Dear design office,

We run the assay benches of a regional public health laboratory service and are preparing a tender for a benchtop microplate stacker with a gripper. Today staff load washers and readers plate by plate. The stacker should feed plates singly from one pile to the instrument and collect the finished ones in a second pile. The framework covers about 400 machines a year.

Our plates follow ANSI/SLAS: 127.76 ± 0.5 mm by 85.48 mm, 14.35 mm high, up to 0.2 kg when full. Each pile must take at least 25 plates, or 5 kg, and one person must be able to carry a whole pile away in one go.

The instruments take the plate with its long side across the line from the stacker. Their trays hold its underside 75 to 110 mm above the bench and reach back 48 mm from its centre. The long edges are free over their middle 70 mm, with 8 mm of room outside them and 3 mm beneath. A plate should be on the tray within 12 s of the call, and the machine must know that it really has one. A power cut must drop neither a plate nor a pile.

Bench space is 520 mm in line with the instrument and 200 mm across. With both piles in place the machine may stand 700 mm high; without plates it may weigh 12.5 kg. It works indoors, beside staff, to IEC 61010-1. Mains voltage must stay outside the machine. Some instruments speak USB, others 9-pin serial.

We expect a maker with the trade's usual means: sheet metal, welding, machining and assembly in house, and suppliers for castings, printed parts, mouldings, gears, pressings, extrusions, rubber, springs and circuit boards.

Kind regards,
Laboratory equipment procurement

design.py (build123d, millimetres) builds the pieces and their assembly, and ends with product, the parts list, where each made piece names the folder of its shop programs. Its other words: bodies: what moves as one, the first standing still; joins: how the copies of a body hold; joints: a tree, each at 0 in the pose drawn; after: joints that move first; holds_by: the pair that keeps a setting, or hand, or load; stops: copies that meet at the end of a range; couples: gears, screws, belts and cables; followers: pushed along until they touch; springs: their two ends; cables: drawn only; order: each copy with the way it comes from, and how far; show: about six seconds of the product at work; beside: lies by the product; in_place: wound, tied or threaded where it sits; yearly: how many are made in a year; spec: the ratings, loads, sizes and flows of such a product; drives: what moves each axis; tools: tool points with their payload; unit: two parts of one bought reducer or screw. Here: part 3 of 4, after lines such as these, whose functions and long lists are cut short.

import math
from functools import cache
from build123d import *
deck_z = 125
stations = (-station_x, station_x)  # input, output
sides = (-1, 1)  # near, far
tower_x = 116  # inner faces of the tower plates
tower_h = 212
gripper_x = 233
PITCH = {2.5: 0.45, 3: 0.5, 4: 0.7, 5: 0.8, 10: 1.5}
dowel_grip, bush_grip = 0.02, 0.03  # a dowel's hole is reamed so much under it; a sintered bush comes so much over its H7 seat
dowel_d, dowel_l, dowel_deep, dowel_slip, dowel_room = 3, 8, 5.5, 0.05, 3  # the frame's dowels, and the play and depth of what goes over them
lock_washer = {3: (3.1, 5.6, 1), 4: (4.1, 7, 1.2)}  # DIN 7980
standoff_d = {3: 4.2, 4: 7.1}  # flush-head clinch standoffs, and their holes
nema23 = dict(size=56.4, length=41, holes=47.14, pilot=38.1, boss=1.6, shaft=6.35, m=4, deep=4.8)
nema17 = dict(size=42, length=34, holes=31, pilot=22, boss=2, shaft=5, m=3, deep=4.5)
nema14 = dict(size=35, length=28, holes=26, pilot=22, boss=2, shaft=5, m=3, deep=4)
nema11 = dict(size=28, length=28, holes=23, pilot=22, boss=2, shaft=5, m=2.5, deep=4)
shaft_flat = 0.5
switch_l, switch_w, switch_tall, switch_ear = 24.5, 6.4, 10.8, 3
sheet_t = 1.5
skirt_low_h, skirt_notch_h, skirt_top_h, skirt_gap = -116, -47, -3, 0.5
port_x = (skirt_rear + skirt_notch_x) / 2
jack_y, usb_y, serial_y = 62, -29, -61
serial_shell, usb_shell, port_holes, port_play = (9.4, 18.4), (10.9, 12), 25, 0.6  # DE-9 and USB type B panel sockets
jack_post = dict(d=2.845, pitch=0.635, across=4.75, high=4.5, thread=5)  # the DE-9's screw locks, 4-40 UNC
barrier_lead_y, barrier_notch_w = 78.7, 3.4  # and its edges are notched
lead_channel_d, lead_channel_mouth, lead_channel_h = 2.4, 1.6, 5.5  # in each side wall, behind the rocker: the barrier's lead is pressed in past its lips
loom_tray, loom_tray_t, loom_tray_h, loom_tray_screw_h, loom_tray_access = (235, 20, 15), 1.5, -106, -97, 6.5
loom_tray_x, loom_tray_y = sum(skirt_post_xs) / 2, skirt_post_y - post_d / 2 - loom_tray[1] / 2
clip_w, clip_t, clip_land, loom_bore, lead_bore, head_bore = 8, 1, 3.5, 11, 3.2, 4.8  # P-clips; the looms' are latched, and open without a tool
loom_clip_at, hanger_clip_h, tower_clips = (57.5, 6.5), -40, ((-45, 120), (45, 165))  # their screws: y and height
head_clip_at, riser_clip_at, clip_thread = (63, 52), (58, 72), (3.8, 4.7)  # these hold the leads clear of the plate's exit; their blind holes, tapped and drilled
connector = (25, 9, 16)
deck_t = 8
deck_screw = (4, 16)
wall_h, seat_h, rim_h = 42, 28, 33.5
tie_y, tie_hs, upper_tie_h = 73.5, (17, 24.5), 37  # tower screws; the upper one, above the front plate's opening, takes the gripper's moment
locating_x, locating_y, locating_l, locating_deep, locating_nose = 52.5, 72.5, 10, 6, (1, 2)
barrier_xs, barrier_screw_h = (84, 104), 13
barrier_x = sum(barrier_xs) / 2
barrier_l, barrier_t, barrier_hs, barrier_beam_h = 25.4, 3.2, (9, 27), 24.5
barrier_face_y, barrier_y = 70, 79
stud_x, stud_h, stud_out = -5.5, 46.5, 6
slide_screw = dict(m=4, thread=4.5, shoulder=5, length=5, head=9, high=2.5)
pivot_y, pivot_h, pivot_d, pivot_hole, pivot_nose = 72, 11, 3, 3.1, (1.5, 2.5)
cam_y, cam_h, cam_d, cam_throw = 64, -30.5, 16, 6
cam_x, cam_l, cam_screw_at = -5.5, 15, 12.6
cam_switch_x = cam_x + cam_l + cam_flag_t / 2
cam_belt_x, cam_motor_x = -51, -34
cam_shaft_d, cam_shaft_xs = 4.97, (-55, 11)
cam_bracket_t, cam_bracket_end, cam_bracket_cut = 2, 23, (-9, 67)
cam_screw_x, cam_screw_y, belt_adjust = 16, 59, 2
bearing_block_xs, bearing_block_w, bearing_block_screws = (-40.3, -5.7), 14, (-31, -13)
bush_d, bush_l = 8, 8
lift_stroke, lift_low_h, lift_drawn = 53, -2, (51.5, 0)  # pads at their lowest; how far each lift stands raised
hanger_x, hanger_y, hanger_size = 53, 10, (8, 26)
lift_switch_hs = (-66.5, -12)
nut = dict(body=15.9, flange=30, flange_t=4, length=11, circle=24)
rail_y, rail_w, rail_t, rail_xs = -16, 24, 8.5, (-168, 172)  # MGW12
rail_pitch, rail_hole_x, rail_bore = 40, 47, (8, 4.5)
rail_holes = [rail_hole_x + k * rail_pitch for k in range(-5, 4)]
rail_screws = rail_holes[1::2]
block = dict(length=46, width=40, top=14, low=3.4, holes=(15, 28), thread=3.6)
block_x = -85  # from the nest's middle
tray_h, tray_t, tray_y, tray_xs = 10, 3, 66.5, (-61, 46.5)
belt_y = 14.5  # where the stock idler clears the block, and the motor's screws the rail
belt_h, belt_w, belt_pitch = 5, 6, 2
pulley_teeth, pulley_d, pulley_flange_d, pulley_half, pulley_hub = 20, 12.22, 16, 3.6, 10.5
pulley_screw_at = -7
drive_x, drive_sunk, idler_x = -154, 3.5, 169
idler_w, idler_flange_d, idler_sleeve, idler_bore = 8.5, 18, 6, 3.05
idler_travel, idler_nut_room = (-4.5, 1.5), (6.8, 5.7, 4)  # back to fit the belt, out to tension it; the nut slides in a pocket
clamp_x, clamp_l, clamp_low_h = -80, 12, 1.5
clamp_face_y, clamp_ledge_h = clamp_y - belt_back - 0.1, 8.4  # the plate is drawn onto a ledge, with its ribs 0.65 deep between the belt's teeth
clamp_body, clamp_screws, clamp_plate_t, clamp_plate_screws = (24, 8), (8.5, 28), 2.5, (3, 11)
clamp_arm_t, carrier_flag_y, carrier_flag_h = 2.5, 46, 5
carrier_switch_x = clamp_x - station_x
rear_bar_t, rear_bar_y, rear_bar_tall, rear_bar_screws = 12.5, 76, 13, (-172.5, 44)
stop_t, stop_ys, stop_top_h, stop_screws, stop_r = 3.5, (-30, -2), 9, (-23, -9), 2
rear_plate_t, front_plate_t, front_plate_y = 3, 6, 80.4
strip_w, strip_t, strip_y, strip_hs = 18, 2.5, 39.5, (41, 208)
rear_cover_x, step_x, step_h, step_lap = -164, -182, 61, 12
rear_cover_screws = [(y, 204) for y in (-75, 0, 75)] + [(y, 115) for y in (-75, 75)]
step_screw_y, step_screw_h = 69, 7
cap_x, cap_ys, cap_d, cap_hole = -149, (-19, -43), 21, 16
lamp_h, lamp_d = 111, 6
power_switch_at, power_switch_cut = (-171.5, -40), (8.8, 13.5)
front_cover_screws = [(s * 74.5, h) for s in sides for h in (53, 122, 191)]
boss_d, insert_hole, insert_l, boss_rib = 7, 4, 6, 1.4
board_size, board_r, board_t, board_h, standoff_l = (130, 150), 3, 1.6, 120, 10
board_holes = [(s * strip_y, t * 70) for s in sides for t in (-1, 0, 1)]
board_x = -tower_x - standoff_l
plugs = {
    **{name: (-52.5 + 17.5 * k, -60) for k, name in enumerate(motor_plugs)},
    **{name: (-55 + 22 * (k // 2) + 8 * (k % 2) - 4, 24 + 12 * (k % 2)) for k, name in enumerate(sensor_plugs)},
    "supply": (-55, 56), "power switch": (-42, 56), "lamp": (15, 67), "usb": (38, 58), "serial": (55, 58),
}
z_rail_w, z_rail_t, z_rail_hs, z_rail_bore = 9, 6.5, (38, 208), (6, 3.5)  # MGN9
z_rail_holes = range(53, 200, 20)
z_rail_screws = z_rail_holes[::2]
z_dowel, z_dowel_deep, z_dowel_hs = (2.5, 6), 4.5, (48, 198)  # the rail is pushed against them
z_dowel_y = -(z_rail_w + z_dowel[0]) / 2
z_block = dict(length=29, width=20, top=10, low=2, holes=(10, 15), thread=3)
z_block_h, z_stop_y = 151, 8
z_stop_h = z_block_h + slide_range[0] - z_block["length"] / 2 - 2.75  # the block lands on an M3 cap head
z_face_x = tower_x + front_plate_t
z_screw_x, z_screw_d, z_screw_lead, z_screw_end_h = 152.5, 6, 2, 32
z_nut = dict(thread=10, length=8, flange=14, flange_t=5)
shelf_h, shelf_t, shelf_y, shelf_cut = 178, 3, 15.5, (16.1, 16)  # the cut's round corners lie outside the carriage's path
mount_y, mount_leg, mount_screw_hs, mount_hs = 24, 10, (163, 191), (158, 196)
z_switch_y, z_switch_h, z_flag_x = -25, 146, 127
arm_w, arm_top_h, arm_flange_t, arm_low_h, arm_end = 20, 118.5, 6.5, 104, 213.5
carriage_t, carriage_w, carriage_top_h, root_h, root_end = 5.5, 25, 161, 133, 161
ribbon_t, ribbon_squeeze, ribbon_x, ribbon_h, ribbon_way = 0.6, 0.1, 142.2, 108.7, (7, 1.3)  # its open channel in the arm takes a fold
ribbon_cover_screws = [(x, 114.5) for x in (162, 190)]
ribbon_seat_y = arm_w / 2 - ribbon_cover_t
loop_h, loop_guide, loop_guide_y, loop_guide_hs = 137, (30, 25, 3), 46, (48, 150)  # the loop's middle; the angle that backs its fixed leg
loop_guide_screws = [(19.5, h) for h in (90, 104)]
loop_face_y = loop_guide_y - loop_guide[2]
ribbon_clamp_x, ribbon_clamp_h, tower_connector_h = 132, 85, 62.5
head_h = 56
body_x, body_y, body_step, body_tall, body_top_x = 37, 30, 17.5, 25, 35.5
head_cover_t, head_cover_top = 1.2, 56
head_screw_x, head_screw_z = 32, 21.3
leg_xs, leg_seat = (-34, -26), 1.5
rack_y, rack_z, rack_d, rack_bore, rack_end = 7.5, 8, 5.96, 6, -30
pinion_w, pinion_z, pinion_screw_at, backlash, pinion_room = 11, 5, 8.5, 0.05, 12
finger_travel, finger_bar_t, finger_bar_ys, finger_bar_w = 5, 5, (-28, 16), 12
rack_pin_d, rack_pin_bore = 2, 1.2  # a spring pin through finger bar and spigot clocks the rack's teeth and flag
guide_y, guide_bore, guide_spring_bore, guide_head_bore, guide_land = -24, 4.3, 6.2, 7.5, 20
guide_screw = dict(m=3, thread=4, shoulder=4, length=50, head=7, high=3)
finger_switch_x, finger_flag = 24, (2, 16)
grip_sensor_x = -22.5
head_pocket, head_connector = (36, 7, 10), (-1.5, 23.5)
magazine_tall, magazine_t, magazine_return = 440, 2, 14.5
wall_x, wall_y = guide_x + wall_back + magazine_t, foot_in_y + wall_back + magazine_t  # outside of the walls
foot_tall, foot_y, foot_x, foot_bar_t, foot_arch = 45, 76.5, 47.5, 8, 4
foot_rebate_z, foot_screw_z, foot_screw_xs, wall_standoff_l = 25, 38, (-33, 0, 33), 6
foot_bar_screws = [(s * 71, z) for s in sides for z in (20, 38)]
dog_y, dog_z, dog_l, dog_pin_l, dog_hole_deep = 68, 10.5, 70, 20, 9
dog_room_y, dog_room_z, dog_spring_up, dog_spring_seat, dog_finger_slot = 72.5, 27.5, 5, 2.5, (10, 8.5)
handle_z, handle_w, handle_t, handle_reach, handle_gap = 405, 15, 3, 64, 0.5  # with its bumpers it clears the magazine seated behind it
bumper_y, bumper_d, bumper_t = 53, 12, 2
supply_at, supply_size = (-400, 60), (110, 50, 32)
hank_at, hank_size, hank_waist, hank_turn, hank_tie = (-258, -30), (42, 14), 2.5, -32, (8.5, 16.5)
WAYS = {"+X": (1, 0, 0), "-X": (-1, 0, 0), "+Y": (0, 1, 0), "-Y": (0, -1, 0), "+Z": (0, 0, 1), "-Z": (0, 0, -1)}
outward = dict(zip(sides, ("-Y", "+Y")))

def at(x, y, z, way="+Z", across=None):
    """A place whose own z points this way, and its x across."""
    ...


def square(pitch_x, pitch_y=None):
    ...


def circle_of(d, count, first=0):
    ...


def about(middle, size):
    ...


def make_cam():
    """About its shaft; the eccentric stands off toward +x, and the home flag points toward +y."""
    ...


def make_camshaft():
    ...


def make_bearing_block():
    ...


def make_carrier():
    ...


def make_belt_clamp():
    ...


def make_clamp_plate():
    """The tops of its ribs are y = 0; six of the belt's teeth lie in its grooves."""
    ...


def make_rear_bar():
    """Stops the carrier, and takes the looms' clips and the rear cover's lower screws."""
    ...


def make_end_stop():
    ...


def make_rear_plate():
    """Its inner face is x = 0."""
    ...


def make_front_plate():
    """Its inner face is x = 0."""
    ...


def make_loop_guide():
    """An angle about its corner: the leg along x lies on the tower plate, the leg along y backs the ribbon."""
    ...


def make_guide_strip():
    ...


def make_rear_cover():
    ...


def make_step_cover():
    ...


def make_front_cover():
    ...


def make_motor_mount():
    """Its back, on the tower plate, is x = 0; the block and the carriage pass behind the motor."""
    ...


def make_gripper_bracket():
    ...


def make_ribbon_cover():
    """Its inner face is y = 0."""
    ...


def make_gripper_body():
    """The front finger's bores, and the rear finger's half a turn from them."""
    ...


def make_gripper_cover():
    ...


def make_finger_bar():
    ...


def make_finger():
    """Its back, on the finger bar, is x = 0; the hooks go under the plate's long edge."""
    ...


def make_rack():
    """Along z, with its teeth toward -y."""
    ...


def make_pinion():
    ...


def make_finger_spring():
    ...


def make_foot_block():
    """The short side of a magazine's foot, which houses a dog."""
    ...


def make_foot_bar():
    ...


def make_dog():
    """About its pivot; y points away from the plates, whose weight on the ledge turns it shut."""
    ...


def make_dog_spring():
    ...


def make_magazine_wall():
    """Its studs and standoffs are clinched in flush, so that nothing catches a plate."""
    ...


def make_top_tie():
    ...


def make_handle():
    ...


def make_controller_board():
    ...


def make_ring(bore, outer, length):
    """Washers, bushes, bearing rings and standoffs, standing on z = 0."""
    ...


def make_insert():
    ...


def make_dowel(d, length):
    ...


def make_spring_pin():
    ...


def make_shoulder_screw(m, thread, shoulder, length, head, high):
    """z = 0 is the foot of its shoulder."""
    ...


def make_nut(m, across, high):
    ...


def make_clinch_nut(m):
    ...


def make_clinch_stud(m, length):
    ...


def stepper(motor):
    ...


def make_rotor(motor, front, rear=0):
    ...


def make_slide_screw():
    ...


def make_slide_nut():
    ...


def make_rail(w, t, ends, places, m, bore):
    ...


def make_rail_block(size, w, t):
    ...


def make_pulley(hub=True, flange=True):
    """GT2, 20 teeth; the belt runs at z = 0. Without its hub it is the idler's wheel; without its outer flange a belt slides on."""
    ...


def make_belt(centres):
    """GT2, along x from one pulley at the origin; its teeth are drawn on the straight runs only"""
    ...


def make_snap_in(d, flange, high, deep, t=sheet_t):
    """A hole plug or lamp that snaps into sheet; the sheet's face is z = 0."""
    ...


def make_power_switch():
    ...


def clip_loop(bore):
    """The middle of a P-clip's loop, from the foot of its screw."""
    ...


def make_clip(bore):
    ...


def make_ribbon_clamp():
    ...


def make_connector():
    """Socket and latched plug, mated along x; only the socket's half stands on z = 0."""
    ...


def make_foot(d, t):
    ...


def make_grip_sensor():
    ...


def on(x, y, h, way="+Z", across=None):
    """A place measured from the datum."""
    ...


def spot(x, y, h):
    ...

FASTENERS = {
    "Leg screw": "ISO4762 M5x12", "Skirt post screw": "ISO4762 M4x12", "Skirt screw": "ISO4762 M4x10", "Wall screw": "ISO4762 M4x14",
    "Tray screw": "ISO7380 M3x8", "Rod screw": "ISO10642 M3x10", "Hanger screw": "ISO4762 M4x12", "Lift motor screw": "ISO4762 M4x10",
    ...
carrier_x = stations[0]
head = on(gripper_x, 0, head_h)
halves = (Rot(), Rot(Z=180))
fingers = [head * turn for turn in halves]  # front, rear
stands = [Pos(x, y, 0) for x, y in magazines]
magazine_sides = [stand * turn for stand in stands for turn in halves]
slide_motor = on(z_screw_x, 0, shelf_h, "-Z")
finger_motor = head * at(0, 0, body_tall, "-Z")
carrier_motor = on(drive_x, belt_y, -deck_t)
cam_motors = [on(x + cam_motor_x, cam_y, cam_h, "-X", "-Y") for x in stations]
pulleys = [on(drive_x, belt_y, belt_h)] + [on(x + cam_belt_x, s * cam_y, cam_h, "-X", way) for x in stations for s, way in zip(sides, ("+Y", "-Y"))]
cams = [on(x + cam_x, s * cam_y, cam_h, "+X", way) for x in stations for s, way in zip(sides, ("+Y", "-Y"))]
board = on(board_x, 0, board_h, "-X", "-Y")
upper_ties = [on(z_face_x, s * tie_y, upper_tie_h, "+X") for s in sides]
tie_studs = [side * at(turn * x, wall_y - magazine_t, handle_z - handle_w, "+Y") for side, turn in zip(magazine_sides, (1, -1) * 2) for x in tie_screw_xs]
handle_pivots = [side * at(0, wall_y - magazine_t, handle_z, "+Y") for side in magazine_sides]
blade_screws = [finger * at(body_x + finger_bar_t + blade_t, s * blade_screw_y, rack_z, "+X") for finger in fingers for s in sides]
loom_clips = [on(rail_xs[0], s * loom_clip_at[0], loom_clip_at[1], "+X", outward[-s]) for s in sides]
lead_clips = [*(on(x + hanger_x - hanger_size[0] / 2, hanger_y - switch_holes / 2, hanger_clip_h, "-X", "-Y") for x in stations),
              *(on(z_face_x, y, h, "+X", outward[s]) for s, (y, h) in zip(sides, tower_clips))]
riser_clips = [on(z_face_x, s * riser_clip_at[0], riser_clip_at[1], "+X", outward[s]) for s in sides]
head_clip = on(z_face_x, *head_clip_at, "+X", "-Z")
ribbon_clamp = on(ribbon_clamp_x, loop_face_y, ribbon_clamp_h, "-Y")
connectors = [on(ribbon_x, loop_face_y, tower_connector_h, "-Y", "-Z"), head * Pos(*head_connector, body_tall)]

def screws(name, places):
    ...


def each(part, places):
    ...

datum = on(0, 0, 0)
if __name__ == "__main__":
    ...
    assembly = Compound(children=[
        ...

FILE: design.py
        *screws("Cam bracket screw", [on(x + s * cam_screw_x, cam_screw_y, 0.8) for x in stations for s in sides]),  # Cam bracket screw
        *each(stepper(nema11), cam_motors),  # Cam motor
        *each(make_rotor(nema11, cam_motor_x - cam_shaft_xs[0], cam_shaft_xs[1] - cam_motor_x - nema11["length"]), cam_motors),  # Cam motor shaft
        *screws("Cam motor screw", [motor * Pos(x, y, cam_bracket_t) for motor in cam_motors for x, y in square(nema11["holes"])]),  # Cam motor screw
        *each(make_bearing_block(), [on(x, -cam_y, 0) for x in stations]),  # Bearing block
        *each(make_ring(nema11["shaft"], bush_d + bush_grip, bush_l), [on(x + dx, -cam_y, cam_h, way) for x in stations for dx, way in zip(bearing_block_xs, ("+X", "-X"))]),  # Cam bush
        *each(make_camshaft(), [on(x, -cam_y, cam_h, "+X") for x in stations]),  # Camshaft
        *each(make_cam(), cams),  # Cam
        *screws("Cam screw", [cam * at(nema11["shaft"] / 2 - shaft_flat + 8, 0, cam_screw_at, "+X") for cam in cams]),  # Cam screw
        *each(make_pulley(), pulleys[::2]),  # Pulley
        *each(make_pulley(flange=False), pulleys[1::2]),  # Plain pulley
        *screws("Pulley screw", [pulley * at(nema11["shaft"] / 2 - shaft_flat + 5, 0, pulley_screw_at, "+X") for pulley in pulleys]),  # Pulley screw
        *each(make_belt(2 * cam_y), [on(x + cam_belt_x, -cam_y, cam_h, "+X") for x in stations]),  # Cam belt
        carrier_motor * stepper(nema17),  # Carrier motor-1
        carrier_motor * make_rotor(nema17, deck_t + belt_h + pulley_half),  # Carrier motor shaft-1
        *screws("Drive screw", [on(drive_x + x, belt_y + y, -drive_sunk) for x, y in square(nema17["holes"])]),  # Drive screw
        *screws("Idler screw", [on(idler_x, belt_y, belt_h + idler_w / 2)]),  # Idler screw
        on(idler_x, belt_y, idler_nut_room[2] - deck_t, "-Z") * make_nut(3, 5.5, 2.4),  # Idler nut-1
        on(idler_x, belt_y, 0) * make_ring(idler_bore, idler_sleeve, belt_h + idler_w / 2),  # Idler race-1
        on(idler_x, belt_y, belt_h) * make_pulley(hub=False),  # Idler wheel-1
        on(drive_x, belt_y, belt_h) * make_belt(idler_x - drive_x),  # Carrier belt-1
        on(0, rail_y, 0) * make_rail(rail_w, rail_t, rail_xs, rail_holes, 4, rail_bore),  # Carrier rail-1
        *screws("Rail screw", [on(x, rail_y, rail_t - rail_bore[1]) for x in rail_screws]),  # Rail screw
        on(carrier_x + block_x, rail_y, 0) * make_rail_block(block, rail_w, rail_t),  # Carrier block-1
        on(carrier_x, 0, 0) * make_carrier(),  # Carrier-1
        *screws("Carrier screw", [on(carrier_x + block_x + x, rail_y + y, block["top"] + tray_t) for x, y in square(*block["holes"])]),  # Carrier screw
        on(carrier_x + clamp_x, 0, 0) * make_belt_clamp(),  # Belt clamp-1
        *screws("Clamp screw", [on(carrier_x + clamp_x + s * clamp_screws[0], clamp_screws[1], block["top"] + tray_t) for s in sides]),  # Clamp screw
        on(carrier_x + clamp_x, clamp_face_y, 0) * make_clamp_plate(),  # Clamp plate-1
        *screws("Clamp plate screw", [on(carrier_x + clamp_x + s * clamp_plate_screws[0], clamp_face_y - clamp_plate_t, clamp_plate_screws[1], "-Y") for s in sides]),  # Clamp plate screw
        datum * make_rear_bar(),  # Rear bar-1
        *screws("Rear bar screw", [on(rear_bar_screws[0], s * rear_bar_screws[1], rear_bar_tall) for s in sides]),  # Rear bar screw
        on(rail_xs[1], 0, 0) * make_end_stop(),  # End stop-1
        *screws("End stop screw", [on(rail_xs[1] + stop_t, y, -deck_t / 2, "+X") for y in stop_screws]),  # End stop screw
        on(-tower_x, 0, 0) * make_rear_plate(),  # Rear tower plate-1
        *screws("Rear plate screw", [on(-tower_x - rear_plate_t, s * tie_y, h, "-X") for s in sides for h in tie_hs]),  # Rear plate screw
        on(tower_x, 0, 0) * make_front_plate(),  # Front tower plate-1
        *screws("Front plate screw", [on(z_face_x, s * tie_y, h, "+X") for s in sides for h in tie_hs]),  # Front plate screw
        *each(make_ring(*lock_washer[3]), upper_ties),  # Upper plate washer
        *screws("Upper plate screw", [tie * Pos(0, 0, lock_washer[3][2]) for tie in upper_ties]),  # Upper plate screw
        *each(make_guide_strip(), [on(t * tower_x, s * strip_y, 0) * halves[t > 0] for t in sides for s in sides]),  # Guide strip
        *each(make_ring(3, standoff_d[3], standoff_l), [on(-tower_x, y, board_h + v, "-X") for y, v in board_holes]),  # Standoff
        board * make_controller_board(),  # Controller board-1
        *screws("Board screw", [board * Pos(u, v, board_t) for u, v in board_holes]),  # Board screw
        datum * make_rear_cover(),  # Rear cover-1
        datum * make_step_cover(),  # Step cover-1
        *each(make_clinch_nut(3), [on(-tower_x - rear_plate_t - sheet_t, y, h, "-X") for y, h in rear_cover_screws]),  # Clinch nut
        *screws("Rear cover screw", [on(-tower_x, y, h, "+X") for y, h in rear_cover_screws]),  # Rear cover screw
        *screws("Step cover screw", [on(step_x, s * step_screw_y, step_screw_h, "-X") for s in sides]),  # Step cover screw
        *each(make_snap_in(cap_hole, cap_d, 2, 7), [on(cap_x, y, tower_h) for y in cap_ys]),  # Cap
        on(rear_cover_x, 0, lamp_h, "-X") * make_snap_in(lamp_d, lamp_d + 1.5, 1.5, 9),  # Power lamp-1
        on(*power_switch_at, step_h) * make_power_switch(),  # Power switch-1
        on(tower_x, 0, 0) * make_front_cover(),  # Front cover-1
        *each(make_insert(), [on(z_face_x, y, h, "-X") for y, h in front_cover_screws]),  # Cover insert
        *screws("Front cover screw", [on(tower_x + 3.2, y, h, "-X") for y, h in front_cover_screws]),  # Front cover screw
        *each(make_clip(loom_bore), loom_clips),  # Loom clip
        *each(make_clip(lead_bore), lead_clips + riser_clips),  # Lead clip
        head_clip * make_clip(head_bore),  # Head clip-1
        *screws("Riser clip screw", [clip * Pos(0, 0, 2 * clip_t) for clip in (*riser_clips, head_clip)]),  # Riser clip screw
        *screws("Clip screw", [clip * Pos(0, 0, 2 * clip_t) for clip in lead_clips + loom_clips]),  # Clip screw
        on(z_face_x, loop_guide_y, loop_guide_hs[0], "+Z", "-Y") * make_loop_guide(),  # Loop guide-1
        *screws("Guide screw", [on(z_face_x + loop_guide[2], y, h, "+X") for y, h in loop_guide_screws]),  # Guide screw
        ribbon_clamp * make_ribbon_clamp(),  # Ribbon clamp-1
        on(0, ribbon_seat_y, 0) * make_ribbon_cover(),  # Ribbon cover-1
        *screws("Ribbon screw", [ribbon_clamp * Pos(0, 0, 2 * clip_t), *(on(x, arm_w / 2, h, "+Y") for x, h in ribbon_cover_screws)]),  # Ribbon screw
        *each(make_connector(), connectors),  # Connector
        *each(make_dowel(*z_dowel), [on(z_face_x - z_dowel_deep, z_dowel_y, h, "+X") for h in z_dowel_hs]),  # Slide dowel
        on(z_face_x, 0, 0, "+X", "+Z") * make_rail(z_rail_w, z_rail_t, z_rail_hs, z_rail_holes, 3, z_rail_bore),  # Slide rail-1
        *screws("Slide rail screw", [on(z_face_x + z_rail_t - z_rail_bore[1], 0, h, "+X") for h in z_rail_screws]),  # Slide rail screw
        on(z_face_x, 0, z_block_h, "+X", "+Z") * make_rail_block(z_block, z_rail_w, z_rail_t),  # Slide block-1
        *screws("Stop screw", [on(z_face_x, z_stop_y, z_stop_h, "+X")]),  # Stop screw
        on(z_face_x, 0, 0) * make_motor_mount(),  # Motor mount-1
        *screws("Mount screw", [on(tower_x + 4.2, s * mount_y, h, "-X") for s in sides for h in mount_screw_hs]),  # Mount screw
        slide_motor * stepper(nema11),  # Slide motor-1
        slide_motor * make_slide_screw(),  # Slide lead screw-1
        *screws("Slide motor screw", [slide_motor * Pos(x, y, shelf_t) for x, y in square(nema11["holes"])]),  # Slide motor screw
        on(z_screw_x, 0, root_h) * make_slide_nut(),  # Slide nut-1
        datum * make_gripper_bracket(),  # Gripper bracket-1
        *screws("Bracket screw", [on(z_face_x + z_block["top"] + carriage_t, y, z_block_h + h, "+X") for h, y in square(*z_block["holes"])]),  # Bracket screw
        head * make_gripper_body(),  # Gripper body-1
        *screws("Head screw", [head * at(sum(leg_xs) / 2, 0, 4.2, "-Z")]),  # Head screw
        finger_motor * stepper(nema14),  # Finger motor-1
        finger_motor * make_rotor(nema14, body_tall - pinion_z),  # Finger motor shaft-1
        *screws("Finger motor screw", [finger_motor * Pos(x, y, body_tall - 3.2) for x, y in square(nema14["holes"])]),  # Finger motor screw
        head * Pos(0, 0, pinion_z) * make_pinion(),  # Pinion-1
        *screws("Pinion screw", [head * at(nema14["shaft"] / 2 - shaft_flat + 3, 0, pinion_z + pinion_screw_at, "+X")]),  # Pinion screw
        *each(make_rack(), [finger * at(0, rack_y, rack_z, "+X", "-Z") for finger in fingers]),  # Rack
        head * Pos(finger_switch_x, rack_y, rack_z - 2) * make_dowel(*finger_flag),  # Finger flag-1
        *each(make_finger_bar(), [finger * Pos(body_x, 0, 0) for finger in fingers]),  # Finger bar
        *each(make_spring_pin(), [finger * Pos(body_x + finger_bar_t / 2, rack_y, rack_z - finger_bar_w / 2) for finger in fingers]),  # Rack pin
        *each(make_shoulder_screw(**guide_screw), [finger * at(body_x, guide_y, rack_z, "-X") for finger in fingers]),  # Finger guide
        *each(make_finger_spring(), [finger * at(body_x - guide_land, guide_y, rack_z, "-X") for finger in fingers]),  # Finger spring
        *each(make_finger(), [finger * Pos(body_x + finger_bar_t, 0, 0) for finger in fingers]),  # Finger
        *each(make_ring(3.2, 7, 0.5), blade_screws),  # Finger washer
        *each(make_ring(*lock_washer[3]), [place * Pos(0, 0, 0.5) for place in blade_screws]),  # Finger lock washer
        *screws("Finger screw", [place * Pos(0, 0, 0.5 + lock_washer[3][2]) for place in blade_screws]),  # Finger screw
        head * Pos(grip_sensor_x, 0, 0) * make_grip_sensor(),  # Grip sensor-1
        head * make_gripper_cover(),  # Gripper cover-1
        *screws("Head cover screw", [head * at(t * head_screw_x, s * (body_y + 0.1 + head_cover_t), head_screw_z, outward[s]) for s in sides for t in sides]),  # Head cover screw
        *each(make_foot_block(), magazine_sides),  # Foot block
        *each(make_foot_bar(), [side * Pos(foot_x, 0, 0) for side in magazine_sides]),  # Foot bar
        *screws("Foot screw", [side * at(foot_x + foot_bar_t, y, z, "+X") for side in magazine_sides for y, z in foot_bar_screws]),  # Foot screw
        *each(make_dog(), [side * Pos(0, dog_y, dog_z) for side in magazine_sides]),  # Dog
        *each(make_dowel(pivot_d, dog_pin_l), [side * at(s * foot_x, dog_y, dog_z, way) for side in magazine_sides for s, way in zip(sides, ("+X", "-X"))]),  # Dog pin
        *each(make_dog_spring(), [side * at(0, dog_room_y + dog_spring_seat, dog_z + dog_spring_up, "-Y") for side in magazine_sides]),  # Dog spring
        *each(make_nut(4, 7, 5), [stand * at(stud_x, s * foot_y, stud_h - seat_h, outward[s]) for stand in stands for s in sides]),  # Stud nut
        *screws("Lock stud", [stand * at(stud_x, s * (foot_y + stud_out), stud_h - seat_h, outward[s]) for stand in stands for s in sides]),  # Lock stud
        *each(make_magazine_wall(), magazine_sides),  # Magazine wall
        *each(make_ring(3, standoff_d[3], wall_standoff_l), [side * at(x, wall_y - magazine_t, foot_screw_z, "+Y") for side in magazine_sides for x in foot_screw_xs]),  # Wall standoff
        *screws("Magazine screw", [side * at(x, foot_y - 2, foot_screw_z, "+Y") for side in magazine_sides for x in foot_screw_xs]),  # Magazine screw
        *each(make_top_tie(), [stand * Pos(0, 0, handle_z - handle_w) for stand in stands]),  # Top tie
        *each(make_clinch_stud(3, 8), tie_studs),  # Tie stud
        *each(make_nut(3, 5.5, 4), [stud * Pos(0, 0, 2 * magazine_t) for stud in tie_studs]),  # Tie nut
        *each(make_handle(), [stand * Pos(0, 0, handle_z) for stand in stands]),  # Handle
        *each(make_foot(bumper_d, bumper_t), [stand * at(-handle_reach, s * bumper_y, handle_z, "+X") for stand in stands for s in sides]),  # Handle bumper
        *each(make_ring(4, standoff_d[4], wall_standoff_l), handle_pivots),  # Handle pivot
        *each(make_ring(4.3, 9, 0.8), [pivot * Pos(0, 0, wall_standoff_l) for pivot in handle_pivots]),  # Handle washer
        *screws("Handle screw", [pivot * Pos(0, 0, wall_standoff_l + 0.8) for pivot in handle_pivots]),  # Handle screw
    ])


# ---- Wiring

station_names = ("input", "output")
side_names = ("near", "far")
looms = (  # near and far: each lead's diameter, and its column and row in the tray
    {"input lift": (3, 2, 2), "output lift": (3, 2, 1), "input limit": (2, 1, 2), "output limit": (2, 1, 1), "slide home": (2, 1, 0), "usb": (3,), "serial": (3,), "near barrier": (2, 3, 1),
     "input home": (2, 0, 2), "output home": (2, 0, 1), "input cam home": (2, 3, 2), "output cam home": (2, 3, 0)},
    {"carrier": (3,), "input cams": (2.5, 3, 1), "output cams": (2.5, 3, 0), "far barrier": (2, 2, 1), "supply": (3,), "gripper slide": (2.5, 2, 0), "fingers": (2.5, 1, 0),
     "grip sensor": (2, 0, 0), "finger home": (2, 0, 1)},
)
leads = {**looms[0], **looms[1]}
over_tray_h = loom_tray_h + loom_tray[2] + 6


def cable(d, points, finish="grey PVC"):
    """Through corners (x, y, height) on the frame, or (x, y, height, body), each rounded to 3.5 diameters."""
    places = [Vector(spot(*p[:3])) for p in points]
    bodies = [p[3] if len(p) > 3 else "frame" for p in points]
    ways = [(b - a).normalized() for a, b in zip(places, places[1:])]
    through = [(bodies[0], places[0], ways[0])]
    for body, place, before, after in zip(bodies[1:], places[1:], ways, ways[1:]):
        back = 3.5 * d * math.tan(math.radians(before.get_angle(after)) / 2)
        through += [(body, place - before * back, before), (body, place + after * back, after)] if back > 0.5 else [(body, place, after)]
    through.append((bodies[-1], places[-1], ways[-1]))
    return {"d": d, "finish": finish, "through": [[body, [round(v, 2) for v in place], [round(v, 3) for v in way]] for body, place, way in through]}


def from_plug(name):
    """Out of a socket on the board, and down behind the rows of sockets below it."""
    u, v = plugs[name]
    x = -143 - 4 * sum(v > row for row in (-60, 24, 36))
    return [(board_x - board_t, -u, board_h + v), (x, -u, board_h + v)] + [(x, -u, 58)] * (v > 0)


def through_clip(name):
    """From the board through the loom's clip and the deck. The first lead lies in the clip's middle, the others side by side round it."""
    (first, *ring), clip = next((list(loom), clip) for loom, clip in zip(looms, loom_clips) if name in loom)
    place, d = (clip * clip_loop(loom_bore)).position, leads[name][0]
    if name != first:
        sizes = [leads[other][0] for other in ring]
        place += Vector((loom_bore - d) / 2, 0).rotate(Axis.Z, 360 * (sum(sizes[:ring.index(name)]) + d / 2) / sum(sizes))
    return from_plug(name) + [(place.X, place.Y, 30), (place.X, place.Y, -14)]


def along_tray(name, leaves=None):
    """On to its lane in the tray; it has climbed out at x = leaves, or runs on to the front corner."""
    way, (_, column, row) = through_clip(name), leads[name]
    x, y = way[-1][0] + 16, way[-1][1]
    lane_y, h = math.copysign(loom_tray_y - 6.5 + 3.5 * column, y), loom_tray_h + 3.2 * (row + 1)
    return way + [(x, y, -44), (x, lane_y, h)] + ([(132, lane_y, h)] if leaves is None else [(leaves - 25, lane_y, h), (leaves, lane_y, over_tray_h)])


def to_tower(name, x, y):
    way = along_tray(name)
    return way + [(way[-1][0], y, way[-1][2]), (x, y, -40)]


def in_clip(clip, *hs):
    place = (clip * clip_loop(lead_bore)).position
    return [(place.X, place.Y, h) for h in hs]


def head_wiring():
    """The ribbon between its two connectors, and the leads from the second to the head's motor and sensors."""
    fixed_y, moving_y = loop_face_y - ribbon_t / 2, ribbon_seat_y - ribbon_t / 2 + ribbon_squeeze
    in_head = lambda points: [(gripper_x + x, y, head_h + body_tall + z, "gripper") for x, y, z in points]
    rear, front, y = *about(head_connector[0], connector[0]), head_connector[1]
    ribbon = cable(ribbon_t, [(ribbon_x, fixed_y - 2, tower_connector_h + connector[0] / 2), (ribbon_x, fixed_y, ribbon_clamp_h - clip_w / 2 - 1), (ribbon_x, fixed_y, loop_h)])
    ribbon["through"].append(["frame", spot(ribbon_x, round((fixed_y + moving_y) / 2, 2), round(loop_h + (fixed_y - moving_y) / 2, 2)), [0, -1, 0]])
    arm = [(ribbon_x, moving_y, loop_h, "gripper"), (ribbon_x, moving_y, ribbon_h, "gripper"), (gripper_x + rear - 8, moving_y - 0.4, ribbon_h, "gripper")]
    ribbon["through"] += cable(ribbon_t, arm + in_head([(rear - 8, moving_y, 18), (rear - 8, y, 12), (rear, y, 12)]))["through"]
    return [
        ribbon,
        cable(2.5, in_head([(front, y, 14), (31, y, 14), (31, 0, 16), (nema14["size"] / 2, 0, 16)])),
        cable(2, in_head([(front, y - 2.5, 9), (27, y - 2.5, 9), (27, -y, 9), (grip_sensor_x, -y, 12), (grip_sensor_x, 0, 12), (grip_sensor_x, 0, 2)])),
        cable(2, in_head([(front, y + 3.5, 3), (finger_switch_x, y + 3.5, 1.5), (finger_switch_x, rack_y + switch_l / 2, 1.5)])),
    ]


def wiring():
    runs, low = head_wiring(), over_tray_h
    lead = lambda name, points: runs.append(cable(leads[name][0], points))
    for k, (name, x) in enumerate(zip(station_names, stations)):
        lead(f"{name} lift", along_tray(f"{name} lift", x) + [(x, -nema23["size"] / 2, low)])
        motor_x, end = x + cam_motor_x + nema11["length"] - 6, x + cam_switch_x + switch_l / 2
        lead(f"{name} cams", along_tray(f"{name} cams", motor_x - 15) + [(motor_x, cam_y, low + 5), (motor_x, cam_y, cam_h - nema11["size"] / 2)])
        lead(f"{name} cam home", along_tray(f"{name} cam home", end - 10) + [(end + 9, -cam_y, low + 5), (end + 9, -cam_y, -deck_t - 1.5), (end, -cam_y, -deck_t - 1.5)])
        # The lift's switches are wired at the hanger, inside the lifter's notch and 9 or more from its edge
        ear_x, ear_y, (home_h, limit_h) = x + hanger_x - hanger_size[0] / 2 - switch_ear / 2, hanger_y - switch_l / 2, lift_switch_hs
        lead(f"{name} home", along_tray(f"{name} home", ear_x) + [(ear_x, -10, low), (ear_x, -10, home_h), (ear_x, ear_y, home_h)])
        lead(f"{name} limit", along_tray(f"{name} limit", ear_x + 3) + [(ear_x + 3, -10, low), (ear_x + 3, -10, home_h + 4), *in_clip(lead_clips[k], *about(hanger_clip_h, 14)), (ear_x, -11.5, limit_h), (ear_x, ear_y, limit_h)])
    for s, side in zip(sides, side_names):
        y = s * barrier_lead_y
        lead(f"{side} barrier", along_tray(f"{side} barrier", 50) + [(62, y, low + 10), (barrier_x, y, -30), (barrier_x, y, lead_channel_h - 1), (barrier_x, s * (barrier_y - 1), barrier_hs[0])])
    z_motor_h, switch_way = shelf_h + nema11["length"] - 8, in_clip(lead_clips[2], 110, z_switch_h)
    near, far = ([(131, s * 73, 30), (131, s * 68, 48), *in_clip(clip, *about(riser_clip_at[1], 14))] for s, clip in zip(sides, riser_clips))
    lead("gripper slide", to_tower("gripper slide", *far[0][:2]) + [*far, *in_clip(lead_clips[3], 150, shelf_h), (z_screw_x, 34, z_motor_h), (z_screw_x, nema11["size"] / 2, z_motor_h)])
    lead("slide home", to_tower("slide home", *near[0][:2]) + [*near, *switch_way, (switch_way[1][0], z_switch_y - switch_l / 2, z_switch_h)])
    # The head's three leads rise outside the carrier's path, and their clip grips them 14 above a plate; the 40 left to the connector can't sag to it
    loop = (head_clip * clip_loop(head_bore)).position
    for k, (name, out, up) in enumerate((("fingers", 1.15, 0), ("grip sensor", -0.95, 1), ("finger home", -0.95, -1))):
        x, h, riser_y, y = loop.X + out, loop.Z - deck_z + up, 76.5 + up, loop_face_y - 4 * (k + 1)
        under = [(x, loop.Y - clip_w - 3 * k, h), (ribbon_x, y, 38), (ribbon_x, y, tower_connector_h - connector[0] / 2)]
        lead(name, to_tower(name, x + 7.5, riser_y) + [(x + 7.5, riser_y, 30), (x, riser_y, h), *under])
    way = through_clip("carrier")
    lead("carrier", way + [(*way[-1][:2], -34), (way[-1][0], belt_y + nema17["size"] / 2, -34)])
    switch_end = carrier_flag_y + switch_l / 2
    runs.append(cable(2, from_plug("carrier home") + [(carrier_switch_x, switch_end + 10, 30), (carrier_switch_x, switch_end + 10, 1.5), (carrier_switch_x, switch_end, 1.5)]))
    # The skirt's leads are cut to length and share the looms' clips; they are unplugged and unclipped before the skirt comes off
    port_h = skirt_notch_h + sheet_t + 12
    for name, y, h in (("supply", jack_y, port_h - 0.5), ("serial", serial_y, port_h), ("usb", usb_y, port_h)):
        *way, clipped = through_clip(name)
        lead(name, way + [(*clipped[:2], -deck_t - 1), (port_x, y, h + 5), (port_x, y, h)])
    u, v = plugs["power switch"]
    for s in sides:
        (x, y), h = power_switch_at, 34 - 1.5 * s
        runs.append(cable(2, [(p[0], p[1] + 4 * s, p[2]) for p in from_plug("power switch")[:2]] + [(-157, 4 * s - u, h + 2), (x, 0, h), (x, y - 3 * s, h), (x, y - 3 * s, step_h - 12)], "red PVC"))
    runs.append(cable(2, from_plug("lamp")[:2] + [(-145, 0, lamp_h), (rear_cover_x + 9, 0, lamp_h)]))
    # The supply's lead, with its spare length in a hank on the bench
    floor, (x, y) = 2 - deck_z, supply_at
    turns = [(math.radians(45 * k + 135), k // 8 % 2, hank_waist if k % 4 == 3 else hank_size[1]) for k in range(32)]
    hank = [Vector(*hank_at) + Vector((hank_size[0] - 4 * n) * math.cos(a), (half + 3.5 * n) * math.sin(a)).rotate(Axis.Z, hank_turn) for a, n, half in turns]
    cord = cable(3.2, [(port_x, jack_y, skirt_notch_h - 28), (port_x, jack_y, floor + 22), (-198, 6, floor), (-245, -17, floor)], "black rubber")
    cord["through"] += [["frame", spot(round(p.X, 1), round(p.Y, 1), round(floor + 2 + 0.4 * k, 1)), [round(v, 3) for v in (b - a).normalized()]] for k, (a, p, b) in enumerate(zip(hank, hank[1:], hank[2:]))]
    cord["through"] += cable(3.2, [(-300, 8, floor + 14), (-320, y, floor + 14), (x + supply_size[0] / 2, y, floor + 14)])["through"]
    (wide, high), across = hank_tie, Vector(0, 1).rotate(Axis.Z, hank_turn)
    tie = [(-wide - 11, 0), (-wide, 2), (-wide, high), (wide, high), (wide, -1), (-wide, -1), (-wide - 10, 6)]
    return runs + [cord, cable(1.4, [(*tuple(Vector(*hank_at) + across * u)[:2], floor + up) for u, up in tie], "black plastic")]


# ---- The product


def copies(name, first=1, last=None):
    return [f"{name}-{k}" for k in range(first, (last or first) + 1)]


def share(name, count, k):
    """The copies of the k-th (from 0) of several like units, which have this many each."""
    return copies(name, k * count + 1, (k + 1) * count)

def put(names, way="+Z", travel=30):
    return {"put": [names] if isinstance(names, str) else names, "from": list(WAYS[way]), "travel": travel}


def group(name, first, *steps):
    return {"group": name, "steps": [{"put": [first] if isinstance(first, str) else first}, *steps]}


def pairs(these, those, how):
    return [[a, those[k * len(those) // len(these)], how] for k, a in enumerate(these)]


def made(name, material, finish, **more):
    return name, {"folder": name.lower().replace(" ", "_"), "material": material, "finish": finish, **more}


def bought(name, what, finish=None, grams=None, material=None, threads=None, **more):
    given = {"bought": what, "finish": finish, "grams": grams, "material": material, "threads": threads, **more}
    return name, {key: value for key, value in given.items() if value}


def thread(m, start, end, male=False):
    return {"male": male, "d": m, "pitch": PITCH[m], "from": list(start), "to": list(end)}


def face_threads(m, points, top, deep):
    return [thread(m, (x, y, top), (x, y, top - deep)) for x, y in points]


def post_thread(y, start, end, male=False):
    return {"male": male, "d": jack_post["d"], "pitch": jack_post["pitch"], "from": [0, y, start], "to": [0, y, end]}


def motor_threads(motor):
    return face_threads(motor["m"], square(motor["holes"]), 0, motor["deep"])


def shoulder_screw(name, size):
    what = f"slotted shoulder screw M{size['m']} with locking patch, shoulder {size['shoulder']} x {size['length']}"
    return bought(name, what, "stainless steel", material="stainless steel", threads=[thread(size["m"], (0, 0, 0), (0, 0, -size["thread"]), True)])


def lift_steps(k):
    """The bearing is pressed on by its inner ring, with the motor shaft's lower end on an anvil.
    Two screws hold the motor loosely until the deck's seat has centred that bearing; then all four are tightened."""
    n, motor_washers, motor_screws = k + 1, share("Lift motor washer", 4, k), share("Lift motor screw", 4, k)
    return [
        group(f"lifter {n}", f"Lifter plate-{n}", put(share("Lift bush", 2, k)), put(share("Lift post", 4, k)), put(share("Post screw", 8, k), "-Z"), put(share("Lift pad", 4, k))),
        group(f"lift {n}", f"Motor plate-{n}", put(f"Hanger-{n}"), put(f"Hanger screw-{n}", "-Z"), put(share("Slot switch", 2, k), "-X"), put(share("Switch screw", 4, k), "-X"),
              put(f"Lead clip-{n}", "-X"), put(f"Clip screw-{n}", "-X"), put(share("Guide rod", 2, k)), put(share("Rod screw", 2, k), "-Z"), put([f"Lift motor-{n}", f"Lift lead screw-{n}", f"Lift nut-{n}"], "-Z", 90),
              put(motor_washers[::3], "-Z", 50), put(motor_screws[::3], "-Z", 50), put(f"@lifter {n}", "+Z", 90), put(share("Lift nut screw", 3, k)),
              put([f"Bearing outer ring-{n}", f"Bearing inner ring-{n}"])),
        put(f"@lift {n}", "-Z", 190), put([*copies("Deck screw", 5 * k + 1, 5 * k + 3), f"Lug screw-{n}"]), put(motor_washers[1:3], "-Z", 50), put(motor_screws[1:3], "-Z", 50),
    ]


def tray_steps(k):
    n = k + 1
    return [
        group(f"loom tray {n}", f"Loom tray-{n}", put([f"Skirt post-{n}", f"Skirt post-{n + 2}"], outward[sides[k]]), put(share("Tray screw", 2, k), outward[-sides[k]])),
        put(f"@loom tray {n}", "-Z", 130), put([f"Skirt post screw-{n}", f"Skirt post screw-{n + 2}"]),
    ]


def cam_steps(k):
    """The belt goes over the motor's pulley and slides onto the plain one; the bracket's screws are tightened after it."""
    n, near, far = k + 1, 2 * k + 1, 2 * k + 2
    fittings = lambda pulley, cam, way: [put(pulley, "-X"), put(f"Pulley screw-{cam + 1}", way), put(f"Cam-{cam}", "+X"), put(f"Cam screw-{cam}", way)]
    return [
        put(f"Slot switch-{5 + k}", "-Z"), put(share("Switch screw", 2, 4 + k), "-Z"),
        group(f"cam drive {n}", f"Cam bracket-{n}", put(share("Bracket nut", 2, k), "-Z"), put([f"Cam motor-{n}", f"Cam motor shaft-{n}"], "+X", 90), put(share("Cam motor screw", 4, k), "-X"), *fittings(f"Pulley-{n + 1}", far, "-Y")),
        put(f"@cam drive {n}", "-Z", 130), put(share("Bracket washer", 2, k)), put(share("Cam bracket screw", 2, k)),
        group(f"camshaft {n}", f"Bearing block-{n}", put(f"Cam bush-{near}", "-X"), put(f"Cam bush-{far}", "+X"), put(f"Camshaft-{n}", "+X", 70), *fittings(f"Plain pulley-{n}", near, "+Y")),
        put(f"@camshaft {n}", "-Z", 130), put(copies("Deck screw", 5 * k + 4, 5 * k + 5)),
        {"put": [f"Cam belt-{n}"], "in_place": "wound"},
    ]


def wall_steps(k):
    """The rod is pushed on through one rocker at a time, while that one is held against its spring."""
    n, name, out, inward = k + 1, ("Near wall-1", "Far wall-1")[k], ("-Y", "+Y")[k], ("+Y", "-Y")[k]
    return [
        group(f"wall {n}", name, put(share("Locating pin", 2, k)), *[put("Dowel-7", "+X")] * k, put(f"Light barrier-{n}", inward), put(share("Barrier screw", 2, k), out),
              put([f"Rocker spring-{n}", f"Rocker spring-{n + 2}"], inward), put([f"Rocker-{n}", f"Rocker-{n + 2}"], inward), put(f"Pivot rod-{n}", "+X", 2 * tower_x + 10),
              put(f"Lock slide-{n}", out), put(share("Wave washer", 2, k), out), put(share("Slide screw", 2, k), out)),
        put(f"@wall {n}", "+Z", 100), put(share("Wall screw", 3, k), "-Z"),
    ]


def finger_steps(k):
    n, out, inward = k + 1, ("+X", "-X")[k], ("-X", "+X")[k]
    return [
        group(f"finger {n}", f"Finger bar-{n}", put(f"Rack-{n}", inward), put(f"Rack pin-{n}")), put(f"@finger {n}", out, 90),
        put(f"Finger spring-{n}", inward, 60), put(f"Finger guide-{n}", inward, 90),
    ]


def blade_steps(k):
    out = ("+X", "-X")[k]
    return [put(f"Finger-{k + 1}", out), *(put(share(name, 2, k), out) for name in ("Finger washer", "Finger lock washer", "Finger screw"))]


def magazine_steps(k):
    n, steps, fittings = k + 1, [], []
    for side, out, inward, ends in ((2 * k, "+Y", "-Y", ("-X", "+X")), (2 * k + 1, "-Y", "+Y", ("+X", "-X"))):
        m, stud = side + 1, 2 * k + 2 - side % 2
        steps.append(group(f"magazine side {m}", f"Foot block-{m}", put(f"Dog spring-{m}", inward), put(f"Dog-{m}", inward), *(put(pin, way) for pin, way in zip(share("Dog pin", 2, side), ends)),
                           group(f"magazine wall {m}", f"Magazine wall-{m}", put([*share("Wall standoff", 3, side), *share("Tie stud", 2, side), f"Handle pivot-{m}"], inward)),
                           put(f"@magazine wall {m}", inward), put(share("Magazine screw", 3, side), out),
                           group(f"stud {stud}", f"Lock stud-{stud}", put(f"Stud nut-{stud}", inward)), put(f"@stud {stud}", out)))
        fittings += [put(share("Tie nut", 2, side), out), put(f"Handle washer-{m}", out), put(f"Handle screw-{m}", out), put(f"Foot bar-{m}", ends[1]), put(share("Foot screw", 4, side), ends[1])]
    off_its_studs = lambda name, way: {"put": [name], "path": [[0, 10, 0], [130 * WAYS[way][0], 0, 0]]}
    return steps + [
        group(f"magazine {n}", f"@magazine side {2 * k + 1}", off_its_studs(f"Top tie-{n}", "-X"), off_its_studs(f"Handle-{n}", "-X"), off_its_studs(f"@magazine side {2 * k + 2}", "+X"), *fittings,
              put(share("Handle bumper", 2, k), "-X")),
        put(f"@magazine {n}", "+Z", 460),
    ]


AL, SHEET, STAINLESS = "aluminium 6061-T6", "aluminium 5052-H32", "stainless steel 304"
BLACK, SILVER, BRIGHT = "black anodised", "#bdbfb8 paint", "stainless steel"
LIFT_UNIT = "NEMA 23 stepper motor 24 V 1.4 A 0.5 N m with lead screw 9.5 x 2.54, slotted shaft end and nut with brass M3 inserts"
SLIDE_UNIT = "NEMA 11 stepper motor 24 V 0.67 A 0.05 N m with lead screw 6 x 2 and nut"
CAM_MOTOR = "NEMA 11 double-shaft stepper motor 24 V 0.67 A 0.05 N m"
FINGER_MOTOR = "NEMA 14 stepper motor 24 V 0.8 A 0.1 N m"
CARRIER_MOTOR = "NEMA 17 stepper motor 24 V 1.2 A 0.28 N m"
IDLER = "GT2 idler pulley, 20 teeth, bore 3, flanges 18, on ball bearings, with its spacer"
SENSOR = "5 V, modulated, with amplifier and open-collector output"
pulley_thread = [thread(3, (pulley_flange_d / 2, 0, pulley_screw_at), (2.5, 0, pulley_screw_at))]
lifts = ("input lift", "output lift")
lift_ranges = [(-raised, lift_stroke - raised) for raised in lift_drawn]
rocker_swing, dog_swing, handle_swing = 8.4, 37, 215
X, Y, Z = (WAYS[way] for way in ("+X", "+Y", "+Z"))

product = {
    "name": "Microplate stacker with gripper",
    "yearly": 400,
    "pieces": dict([
        *(made(name, AL, BLACK) for name in ("Deck", "Leg", "Near wall", "Far wall", "Rocker", "Lift post", "Carrier", "Belt clamp", "Rear bar", "End stop", "Front tower plate", "Gripper bracket", "Gripper body", "Finger bar", "Foot bar")),
        made("Foot block", AL, BLACK, threads=[*(thread(4, (s * stud_x, foot_y, stud_h - seat_h), (s * stud_x, dog_room_y, stud_h - seat_h)) for s in sides),
                                               *(thread(3, (s * foot_x, y, z), (s * (foot_x - 7), y, z)) for s in sides for y, z in foot_bar_screws if y > 0)]),
        *(made(name, AL, "aluminium") for name in ("Skirt post", "Bearing block", "Hanger", "Lifter plate", "Motor mount")),
        *(made(name, SHEET, BLACK) for name in ("Rear tower plate", "Magazine wall", "Top tie", "Handle")), made("Skirt", SHEET, "#232326 paint"),
        *(made(name, SHEET, SILVER) for name in ("Rear cover", "Step cover", "Gripper cover")),
        *(made(name, STAINLESS, BRIGHT) for name in ("Pivot rod", "Guide strip", "Finger")), made("Clamp plate", AL, "aluminium"),
        *(made(name, "stainless steel 303", BRIGHT) for name in ("Camshaft", "Rack")),
        *(made(name, STAINLESS, BRIGHT) for name in ("Rocker spring", "Finger spring", "Dog spring")),
        made("Front cover", "ABS", SILVER), made("Lock slide", "acetal (POM)", "black plastic"), made("Cam", "acetal (POM)", "black plastic"),
        made("Motor plate", "mild steel S235", "zinc steel"), made("Cam bracket", "steel DC01", "zinc steel"),
        made("Guide rod", "stainless steel 303", BRIGHT), made("Lift pad", "silicone", "#a9b6c2 plastic"),
        made("Pinion", "brass C360", "brass"), made("Dog", "aluminium 6063-T6", "aluminium"), made("Controller board", "FR4", "green plastic"),
        *(made(name, "aluminium 6063-T6", "aluminium") for name in ("Loom tray", "Loop guide")), made("Ribbon cover", SHEET, BLACK),
        *(bought(name, what, "blackened steel" if name in ("Head cover screw", "Barrier screw", "Front cover screw", "Step cover screw", "Foot screw", "Handle screw") else BRIGHT) for name, what in FASTENERS.items()),
        bought("Foot pad", "FOOT 12x1.5"), bought("Supply jack", "JACK 5.5x2.1"), bought("Jack nut", "thin panel nut M8 x 1", BRIGHT, threads=[{"male": False, "d": 8, "pitch": 1, "from": [0, 0, 0], "to": [0, 0, 2]}]),
        bought("Supply plug", "DC plug 5.5 x 2.1 on the supply's lead", "black plastic", 6), bought("Power supply", "desktop switching supply, 100-240 V to 24 V 2.5 A", "black plastic", 230, "ABS"),
        bought("Serial socket", "DE-9 panel socket with 4-40 UNC inserts", BRIGHT, 8, threads=[post_thread(s * port_holes / 2, 0, -3.5) for s in sides]),
        bought("Jack post", "D-sub female screw lock 4-40 UNC", BRIGHT, 0.6, "brass", [post_thread(0, 0, -jack_post["thread"], True)]),
        bought("USB socket", "USB type B panel socket", "black plastic", 8, threads=face_threads(3, [(0, s * port_holes / 2) for s in sides], 0, 3.5)),
        bought("Deck screw", "countersunk cross-recess screw ISO 7046 M4 x 16", BRIGHT, material="stainless steel", threads=[thread(deck_screw[0], (0, 0, -2.5), (0, 0, -deck_screw[1]), True)]),
        bought("Dowel", f"ISO2338 {dowel_d}x{dowel_l}"), bought("Slide dowel", f"ISO2338 {z_dowel[0]}x{z_dowel[1]}"), bought("Idler nut", "ISO4032 M3"),
        bought("Locating pin", f"bullet-nose locating pin {dowel_d} m6 x {locating_l}", BRIGHT, material="stainless steel"), bought("Finger flag", "ISO2338 2x16"), bought("Dog pin", f"ISO2338 3x{dog_pin_l}"),
        bought("Rack pin", f"slotted spring pin ISO 8752 {rack_pin_d} x {finger_bar_w}", "blackened steel", 0.2, "spring steel"), bought("Handle bumper", f"FOOT {bumper_d}x{bumper_t}"),
        bought("Light barrier", f"through-beam optical sensor {SENSOR}, with leads and brass M3 inserts", "black plastic", 4, threads=[thread(3, (x - barrier_x, 0, barrier_screw_h), (x - barrier_x, -barrier_t, barrier_screw_h)) for x in barrier_xs]),
        bought("Slot switch", "slotted optical switch OPB830W 5 V, with its leads made up to length and a keyed plug", "black plastic", 3, "PC"),
        bought("Grip sensor", f"M5 reflective optical sensor {SENSOR}, with lead", BRIGHT, 5, threads=[thread(5, (0, 0, 0), (0, 0, body_tall), True)]),
        bought("Wave washer", "wave spring washer 5.3 x 10, free height 1, 15 N at 0.5", "blackened steel", 0.1, "spring steel"), bought("Bracket washer", "ISO7089 M4"), bought("Finger washer", "ISO7089 M3"), bought("Stud nut", "ISO10511 M4"),
        shoulder_screw("Slide screw", slide_screw), shoulder_screw("Finger guide", guide_screw),
        bought("Lift motor washer", "spring lock washer DIN 7980 M4", BRIGHT, 0.2, "stainless steel"), *(bought(name, "spring lock washer DIN 7980 M3", BRIGHT, 0.1, "stainless steel") for name in ("Upper plate washer", "Finger lock washer")),
        bought("Wall standoff", f"STANDOFF M3x{wall_standoff_l}"), bought("Handle pivot", f"STANDOFF M4x{wall_standoff_l}"), bought("Handle washer", "ISO7089 M4"),
        bought("Tie stud", "STUD M3x8"), bought("Tie nut", "ISO10511 M3"), bought("Bracket nut", "CLINCH M4"),
        bought("Bearing outer ring", "BEARING 625"), bought("Bearing inner ring", "BEARING 625"),
        bought("Lift motor", LIFT_UNIT, "blackened steel", 470), bought("Lift lead screw", LIFT_UNIT, BRIGHT, material="stainless steel"),
        bought("Lift nut", LIFT_UNIT, "black plastic", 5, "acetal", face_threads(3, circle_of(nut["circle"], 3, 90), 0, nut["flange_t"])),
        bought("Lift bush", "sintered bronze bush 8 x 10 x 10", "bronze", 2, "bronze"), bought("Cam bush", "sintered bronze bush 5 x 8 x 8", "bronze", 2, "bronze"),
        bought("Cam motor", CAM_MOTOR, "blackened steel", 95, threads=motor_threads(nema11)), bought("Cam motor shaft", CAM_MOTOR, BRIGHT),
        bought("Pulley", "GT2 timing pulley, 20 teeth, bore 5", "aluminium", 6, "aluminium", pulley_thread),
        bought("Plain pulley", "GT2 timing pulley, 20 teeth, bore 5, single flange", "aluminium", 5, "aluminium", pulley_thread),
        bought("Cam belt", "GT2 timing belt 296 x 6", "black rubber", 3, "rubber"), bought("Carrier belt", "GT2 timing belt 686 x 6", "black rubber", 6, "rubber"),
        bought("Carrier motor", CARRIER_MOTOR, "blackened steel", 220, threads=motor_threads(nema17)), bought("Carrier motor shaft", CARRIER_MOTOR, BRIGHT),
        bought("Idler race", IDLER, BRIGHT, 2), bought("Idler wheel", IDLER, "aluminium", 3),
        bought("Carrier rail", "linear guide MGW12C, 340 long", BRIGHT, 500, "steel"),
        bought("Carrier block", "linear guide MGW12C, 340 long", BRIGHT, 70, "steel", face_threads(3, square(*block["holes"]), block["top"], block["thread"])),
        bought("Slide rail", "linear guide MGN9C, 170 long", BRIGHT, 65, "steel"),
        bought("Slide block", "linear guide MGN9C, 170 long", BRIGHT, 16, "steel", face_threads(3, square(*z_block["holes"]), z_block["top"], z_block["thread"])),
        bought("Slide motor", SLIDE_UNIT, "blackened steel", 95, threads=motor_threads(nema11)), bought("Slide lead screw", SLIDE_UNIT, BRIGHT, material="stainless steel"),
        bought("Slide nut", SLIDE_UNIT, "black plastic", 2, "acetal", [thread(z_nut["thread"], (0, 0, 0), (0, 0, -z_nut["length"]), True)]),
        bought("Finger motor", FINGER_MOTOR, "blackened steel", 140, threads=motor_threads(nema14)), bought("Finger motor shaft", FINGER_MOTOR, BRIGHT),
        bought("Standoff", f"STANDOFF M3x{standoff_l}"), bought("Clinch nut", "CLINCH M3"), bought("Cover insert", f"INSERT M3x{insert_l}"),
        bought("Cap", "snap-in hole plug 16", "black plastic", 1, "PA6"), bought("Power lamp", "snap-in green LED lamp 6, with leads", "#7fe04a plastic", 1, "PA6"),
        bought("Power switch", "snap-in miniature rocker switch 3 A", "black plastic", 3, "PA6"),
        bought("Loom clip", f"nylon latching cable clip {loom_bore}, reopenable", "white plastic", 1, "PA6"), bought("Lead clip", f"nylon P-clip {lead_bore}", "white plastic", 0.4, "PA6"),
        bought("Head clip", f"nylon P-clip {head_bore}", "white plastic", 0.5, "PA6"), bought("Ribbon clamp", "nylon flat-cable clamp 7", "white plastic", 0.4, "PA6"),
        bought("Connector", "keyed, latching in-line plug and socket, 10-way, 3 A, on a self-adhesive mount", "black plastic", 4, "PA6"),
    ]),
    "bodies": {
        "frame": ["Deck-1"],
        **{f"{name} lifter": [*(copy for piece, count in (("Lifter plate", 1), ("Lift nut", 1), ("Lift bush", 2), ("Lift nut screw", 3), ("Lift post", 4), ("Lift pad", 4), ("Post screw", 8)) for copy in share(piece, count, k))] for k, name in enumerate(station_names)},
        **{f"{name} screw": [f"Lift lead screw-{k + 1}", f"Bearing inner ring-{k + 1}"] for k, name in enumerate(station_names)},
        **{f"{name} {side} camshaft": [f"{shaft}-{k + 1}", f"Cam-{2 * k + j + 1}", f"Cam screw-{2 * k + j + 1}", (f"Plain pulley-{k + 1}", f"Pulley-{k + 2}")[j], f"Pulley screw-{2 * k + j + 2}"]
           for k, name in enumerate(station_names) for j, (side, shaft) in enumerate(zip(side_names, ("Camshaft", "Cam motor shaft")))},
        **{f"{name} {side} rocker": [f"Rocker-{2 * k + j + 1}"] for k, name in enumerate(station_names) for j, side in enumerate(side_names)},
        "carrier": ["Carrier-1", "Carrier block-1", "Belt clamp-1", "Clamp plate-1", *copies("Carrier screw", 1, 4), *copies("Clamp screw", 1, 2), *copies("Clamp plate screw", 1, 2)],
        "drive pulley": ["Carrier motor shaft-1", "Pulley-1", "Pulley screw-1"],
        "idler": ["Idler wheel-1"],
        "slide screw": ["Slide lead screw-1"],
        "gripper": ["Gripper bracket-1", "Slide block-1", "Slide nut-1", *copies("Bracket screw", 1, 4), "Gripper body-1", "Head screw-1", "Finger motor-1", *copies("Finger motor screw", 1, 4),
                    "Grip sensor-1", "Slot switch-9", *share("Switch screw", 2, 8), "Gripper cover-1", *copies("Head cover screw", 1, 4), *copies("Finger spring", 1, 2),
                    "Ribbon cover-1", *copies("Ribbon screw", 2, 3), "Connector-2"],
        "pinion": ["Finger motor shaft-1", "Pinion-1", "Pinion screw-1"],
        **{f"{name} finger": [*(f"{piece}-{k + 1}" for piece in ("Finger", "Finger bar", "Rack", "Rack pin", "Finger guide")), *share("Finger washer", 2, k), *share("Finger lock washer", 2, k),
                              *share("Finger screw", 2, k), *["Finger flag-1"][k:]] for k, name in enumerate(("front", "rear"))},
        **{f"{side} lock": [f"Lock slide-{j + 1}"] for j, side in enumerate(side_names)},
        **{f"dog {k}": [f"Dog-{k}"] for k in range(1, 5)},
        **{f"handle {k}": [f"Handle-{k}", *share("Handle bumper", 2, k - 1)] for k in (1, 2)},
    },
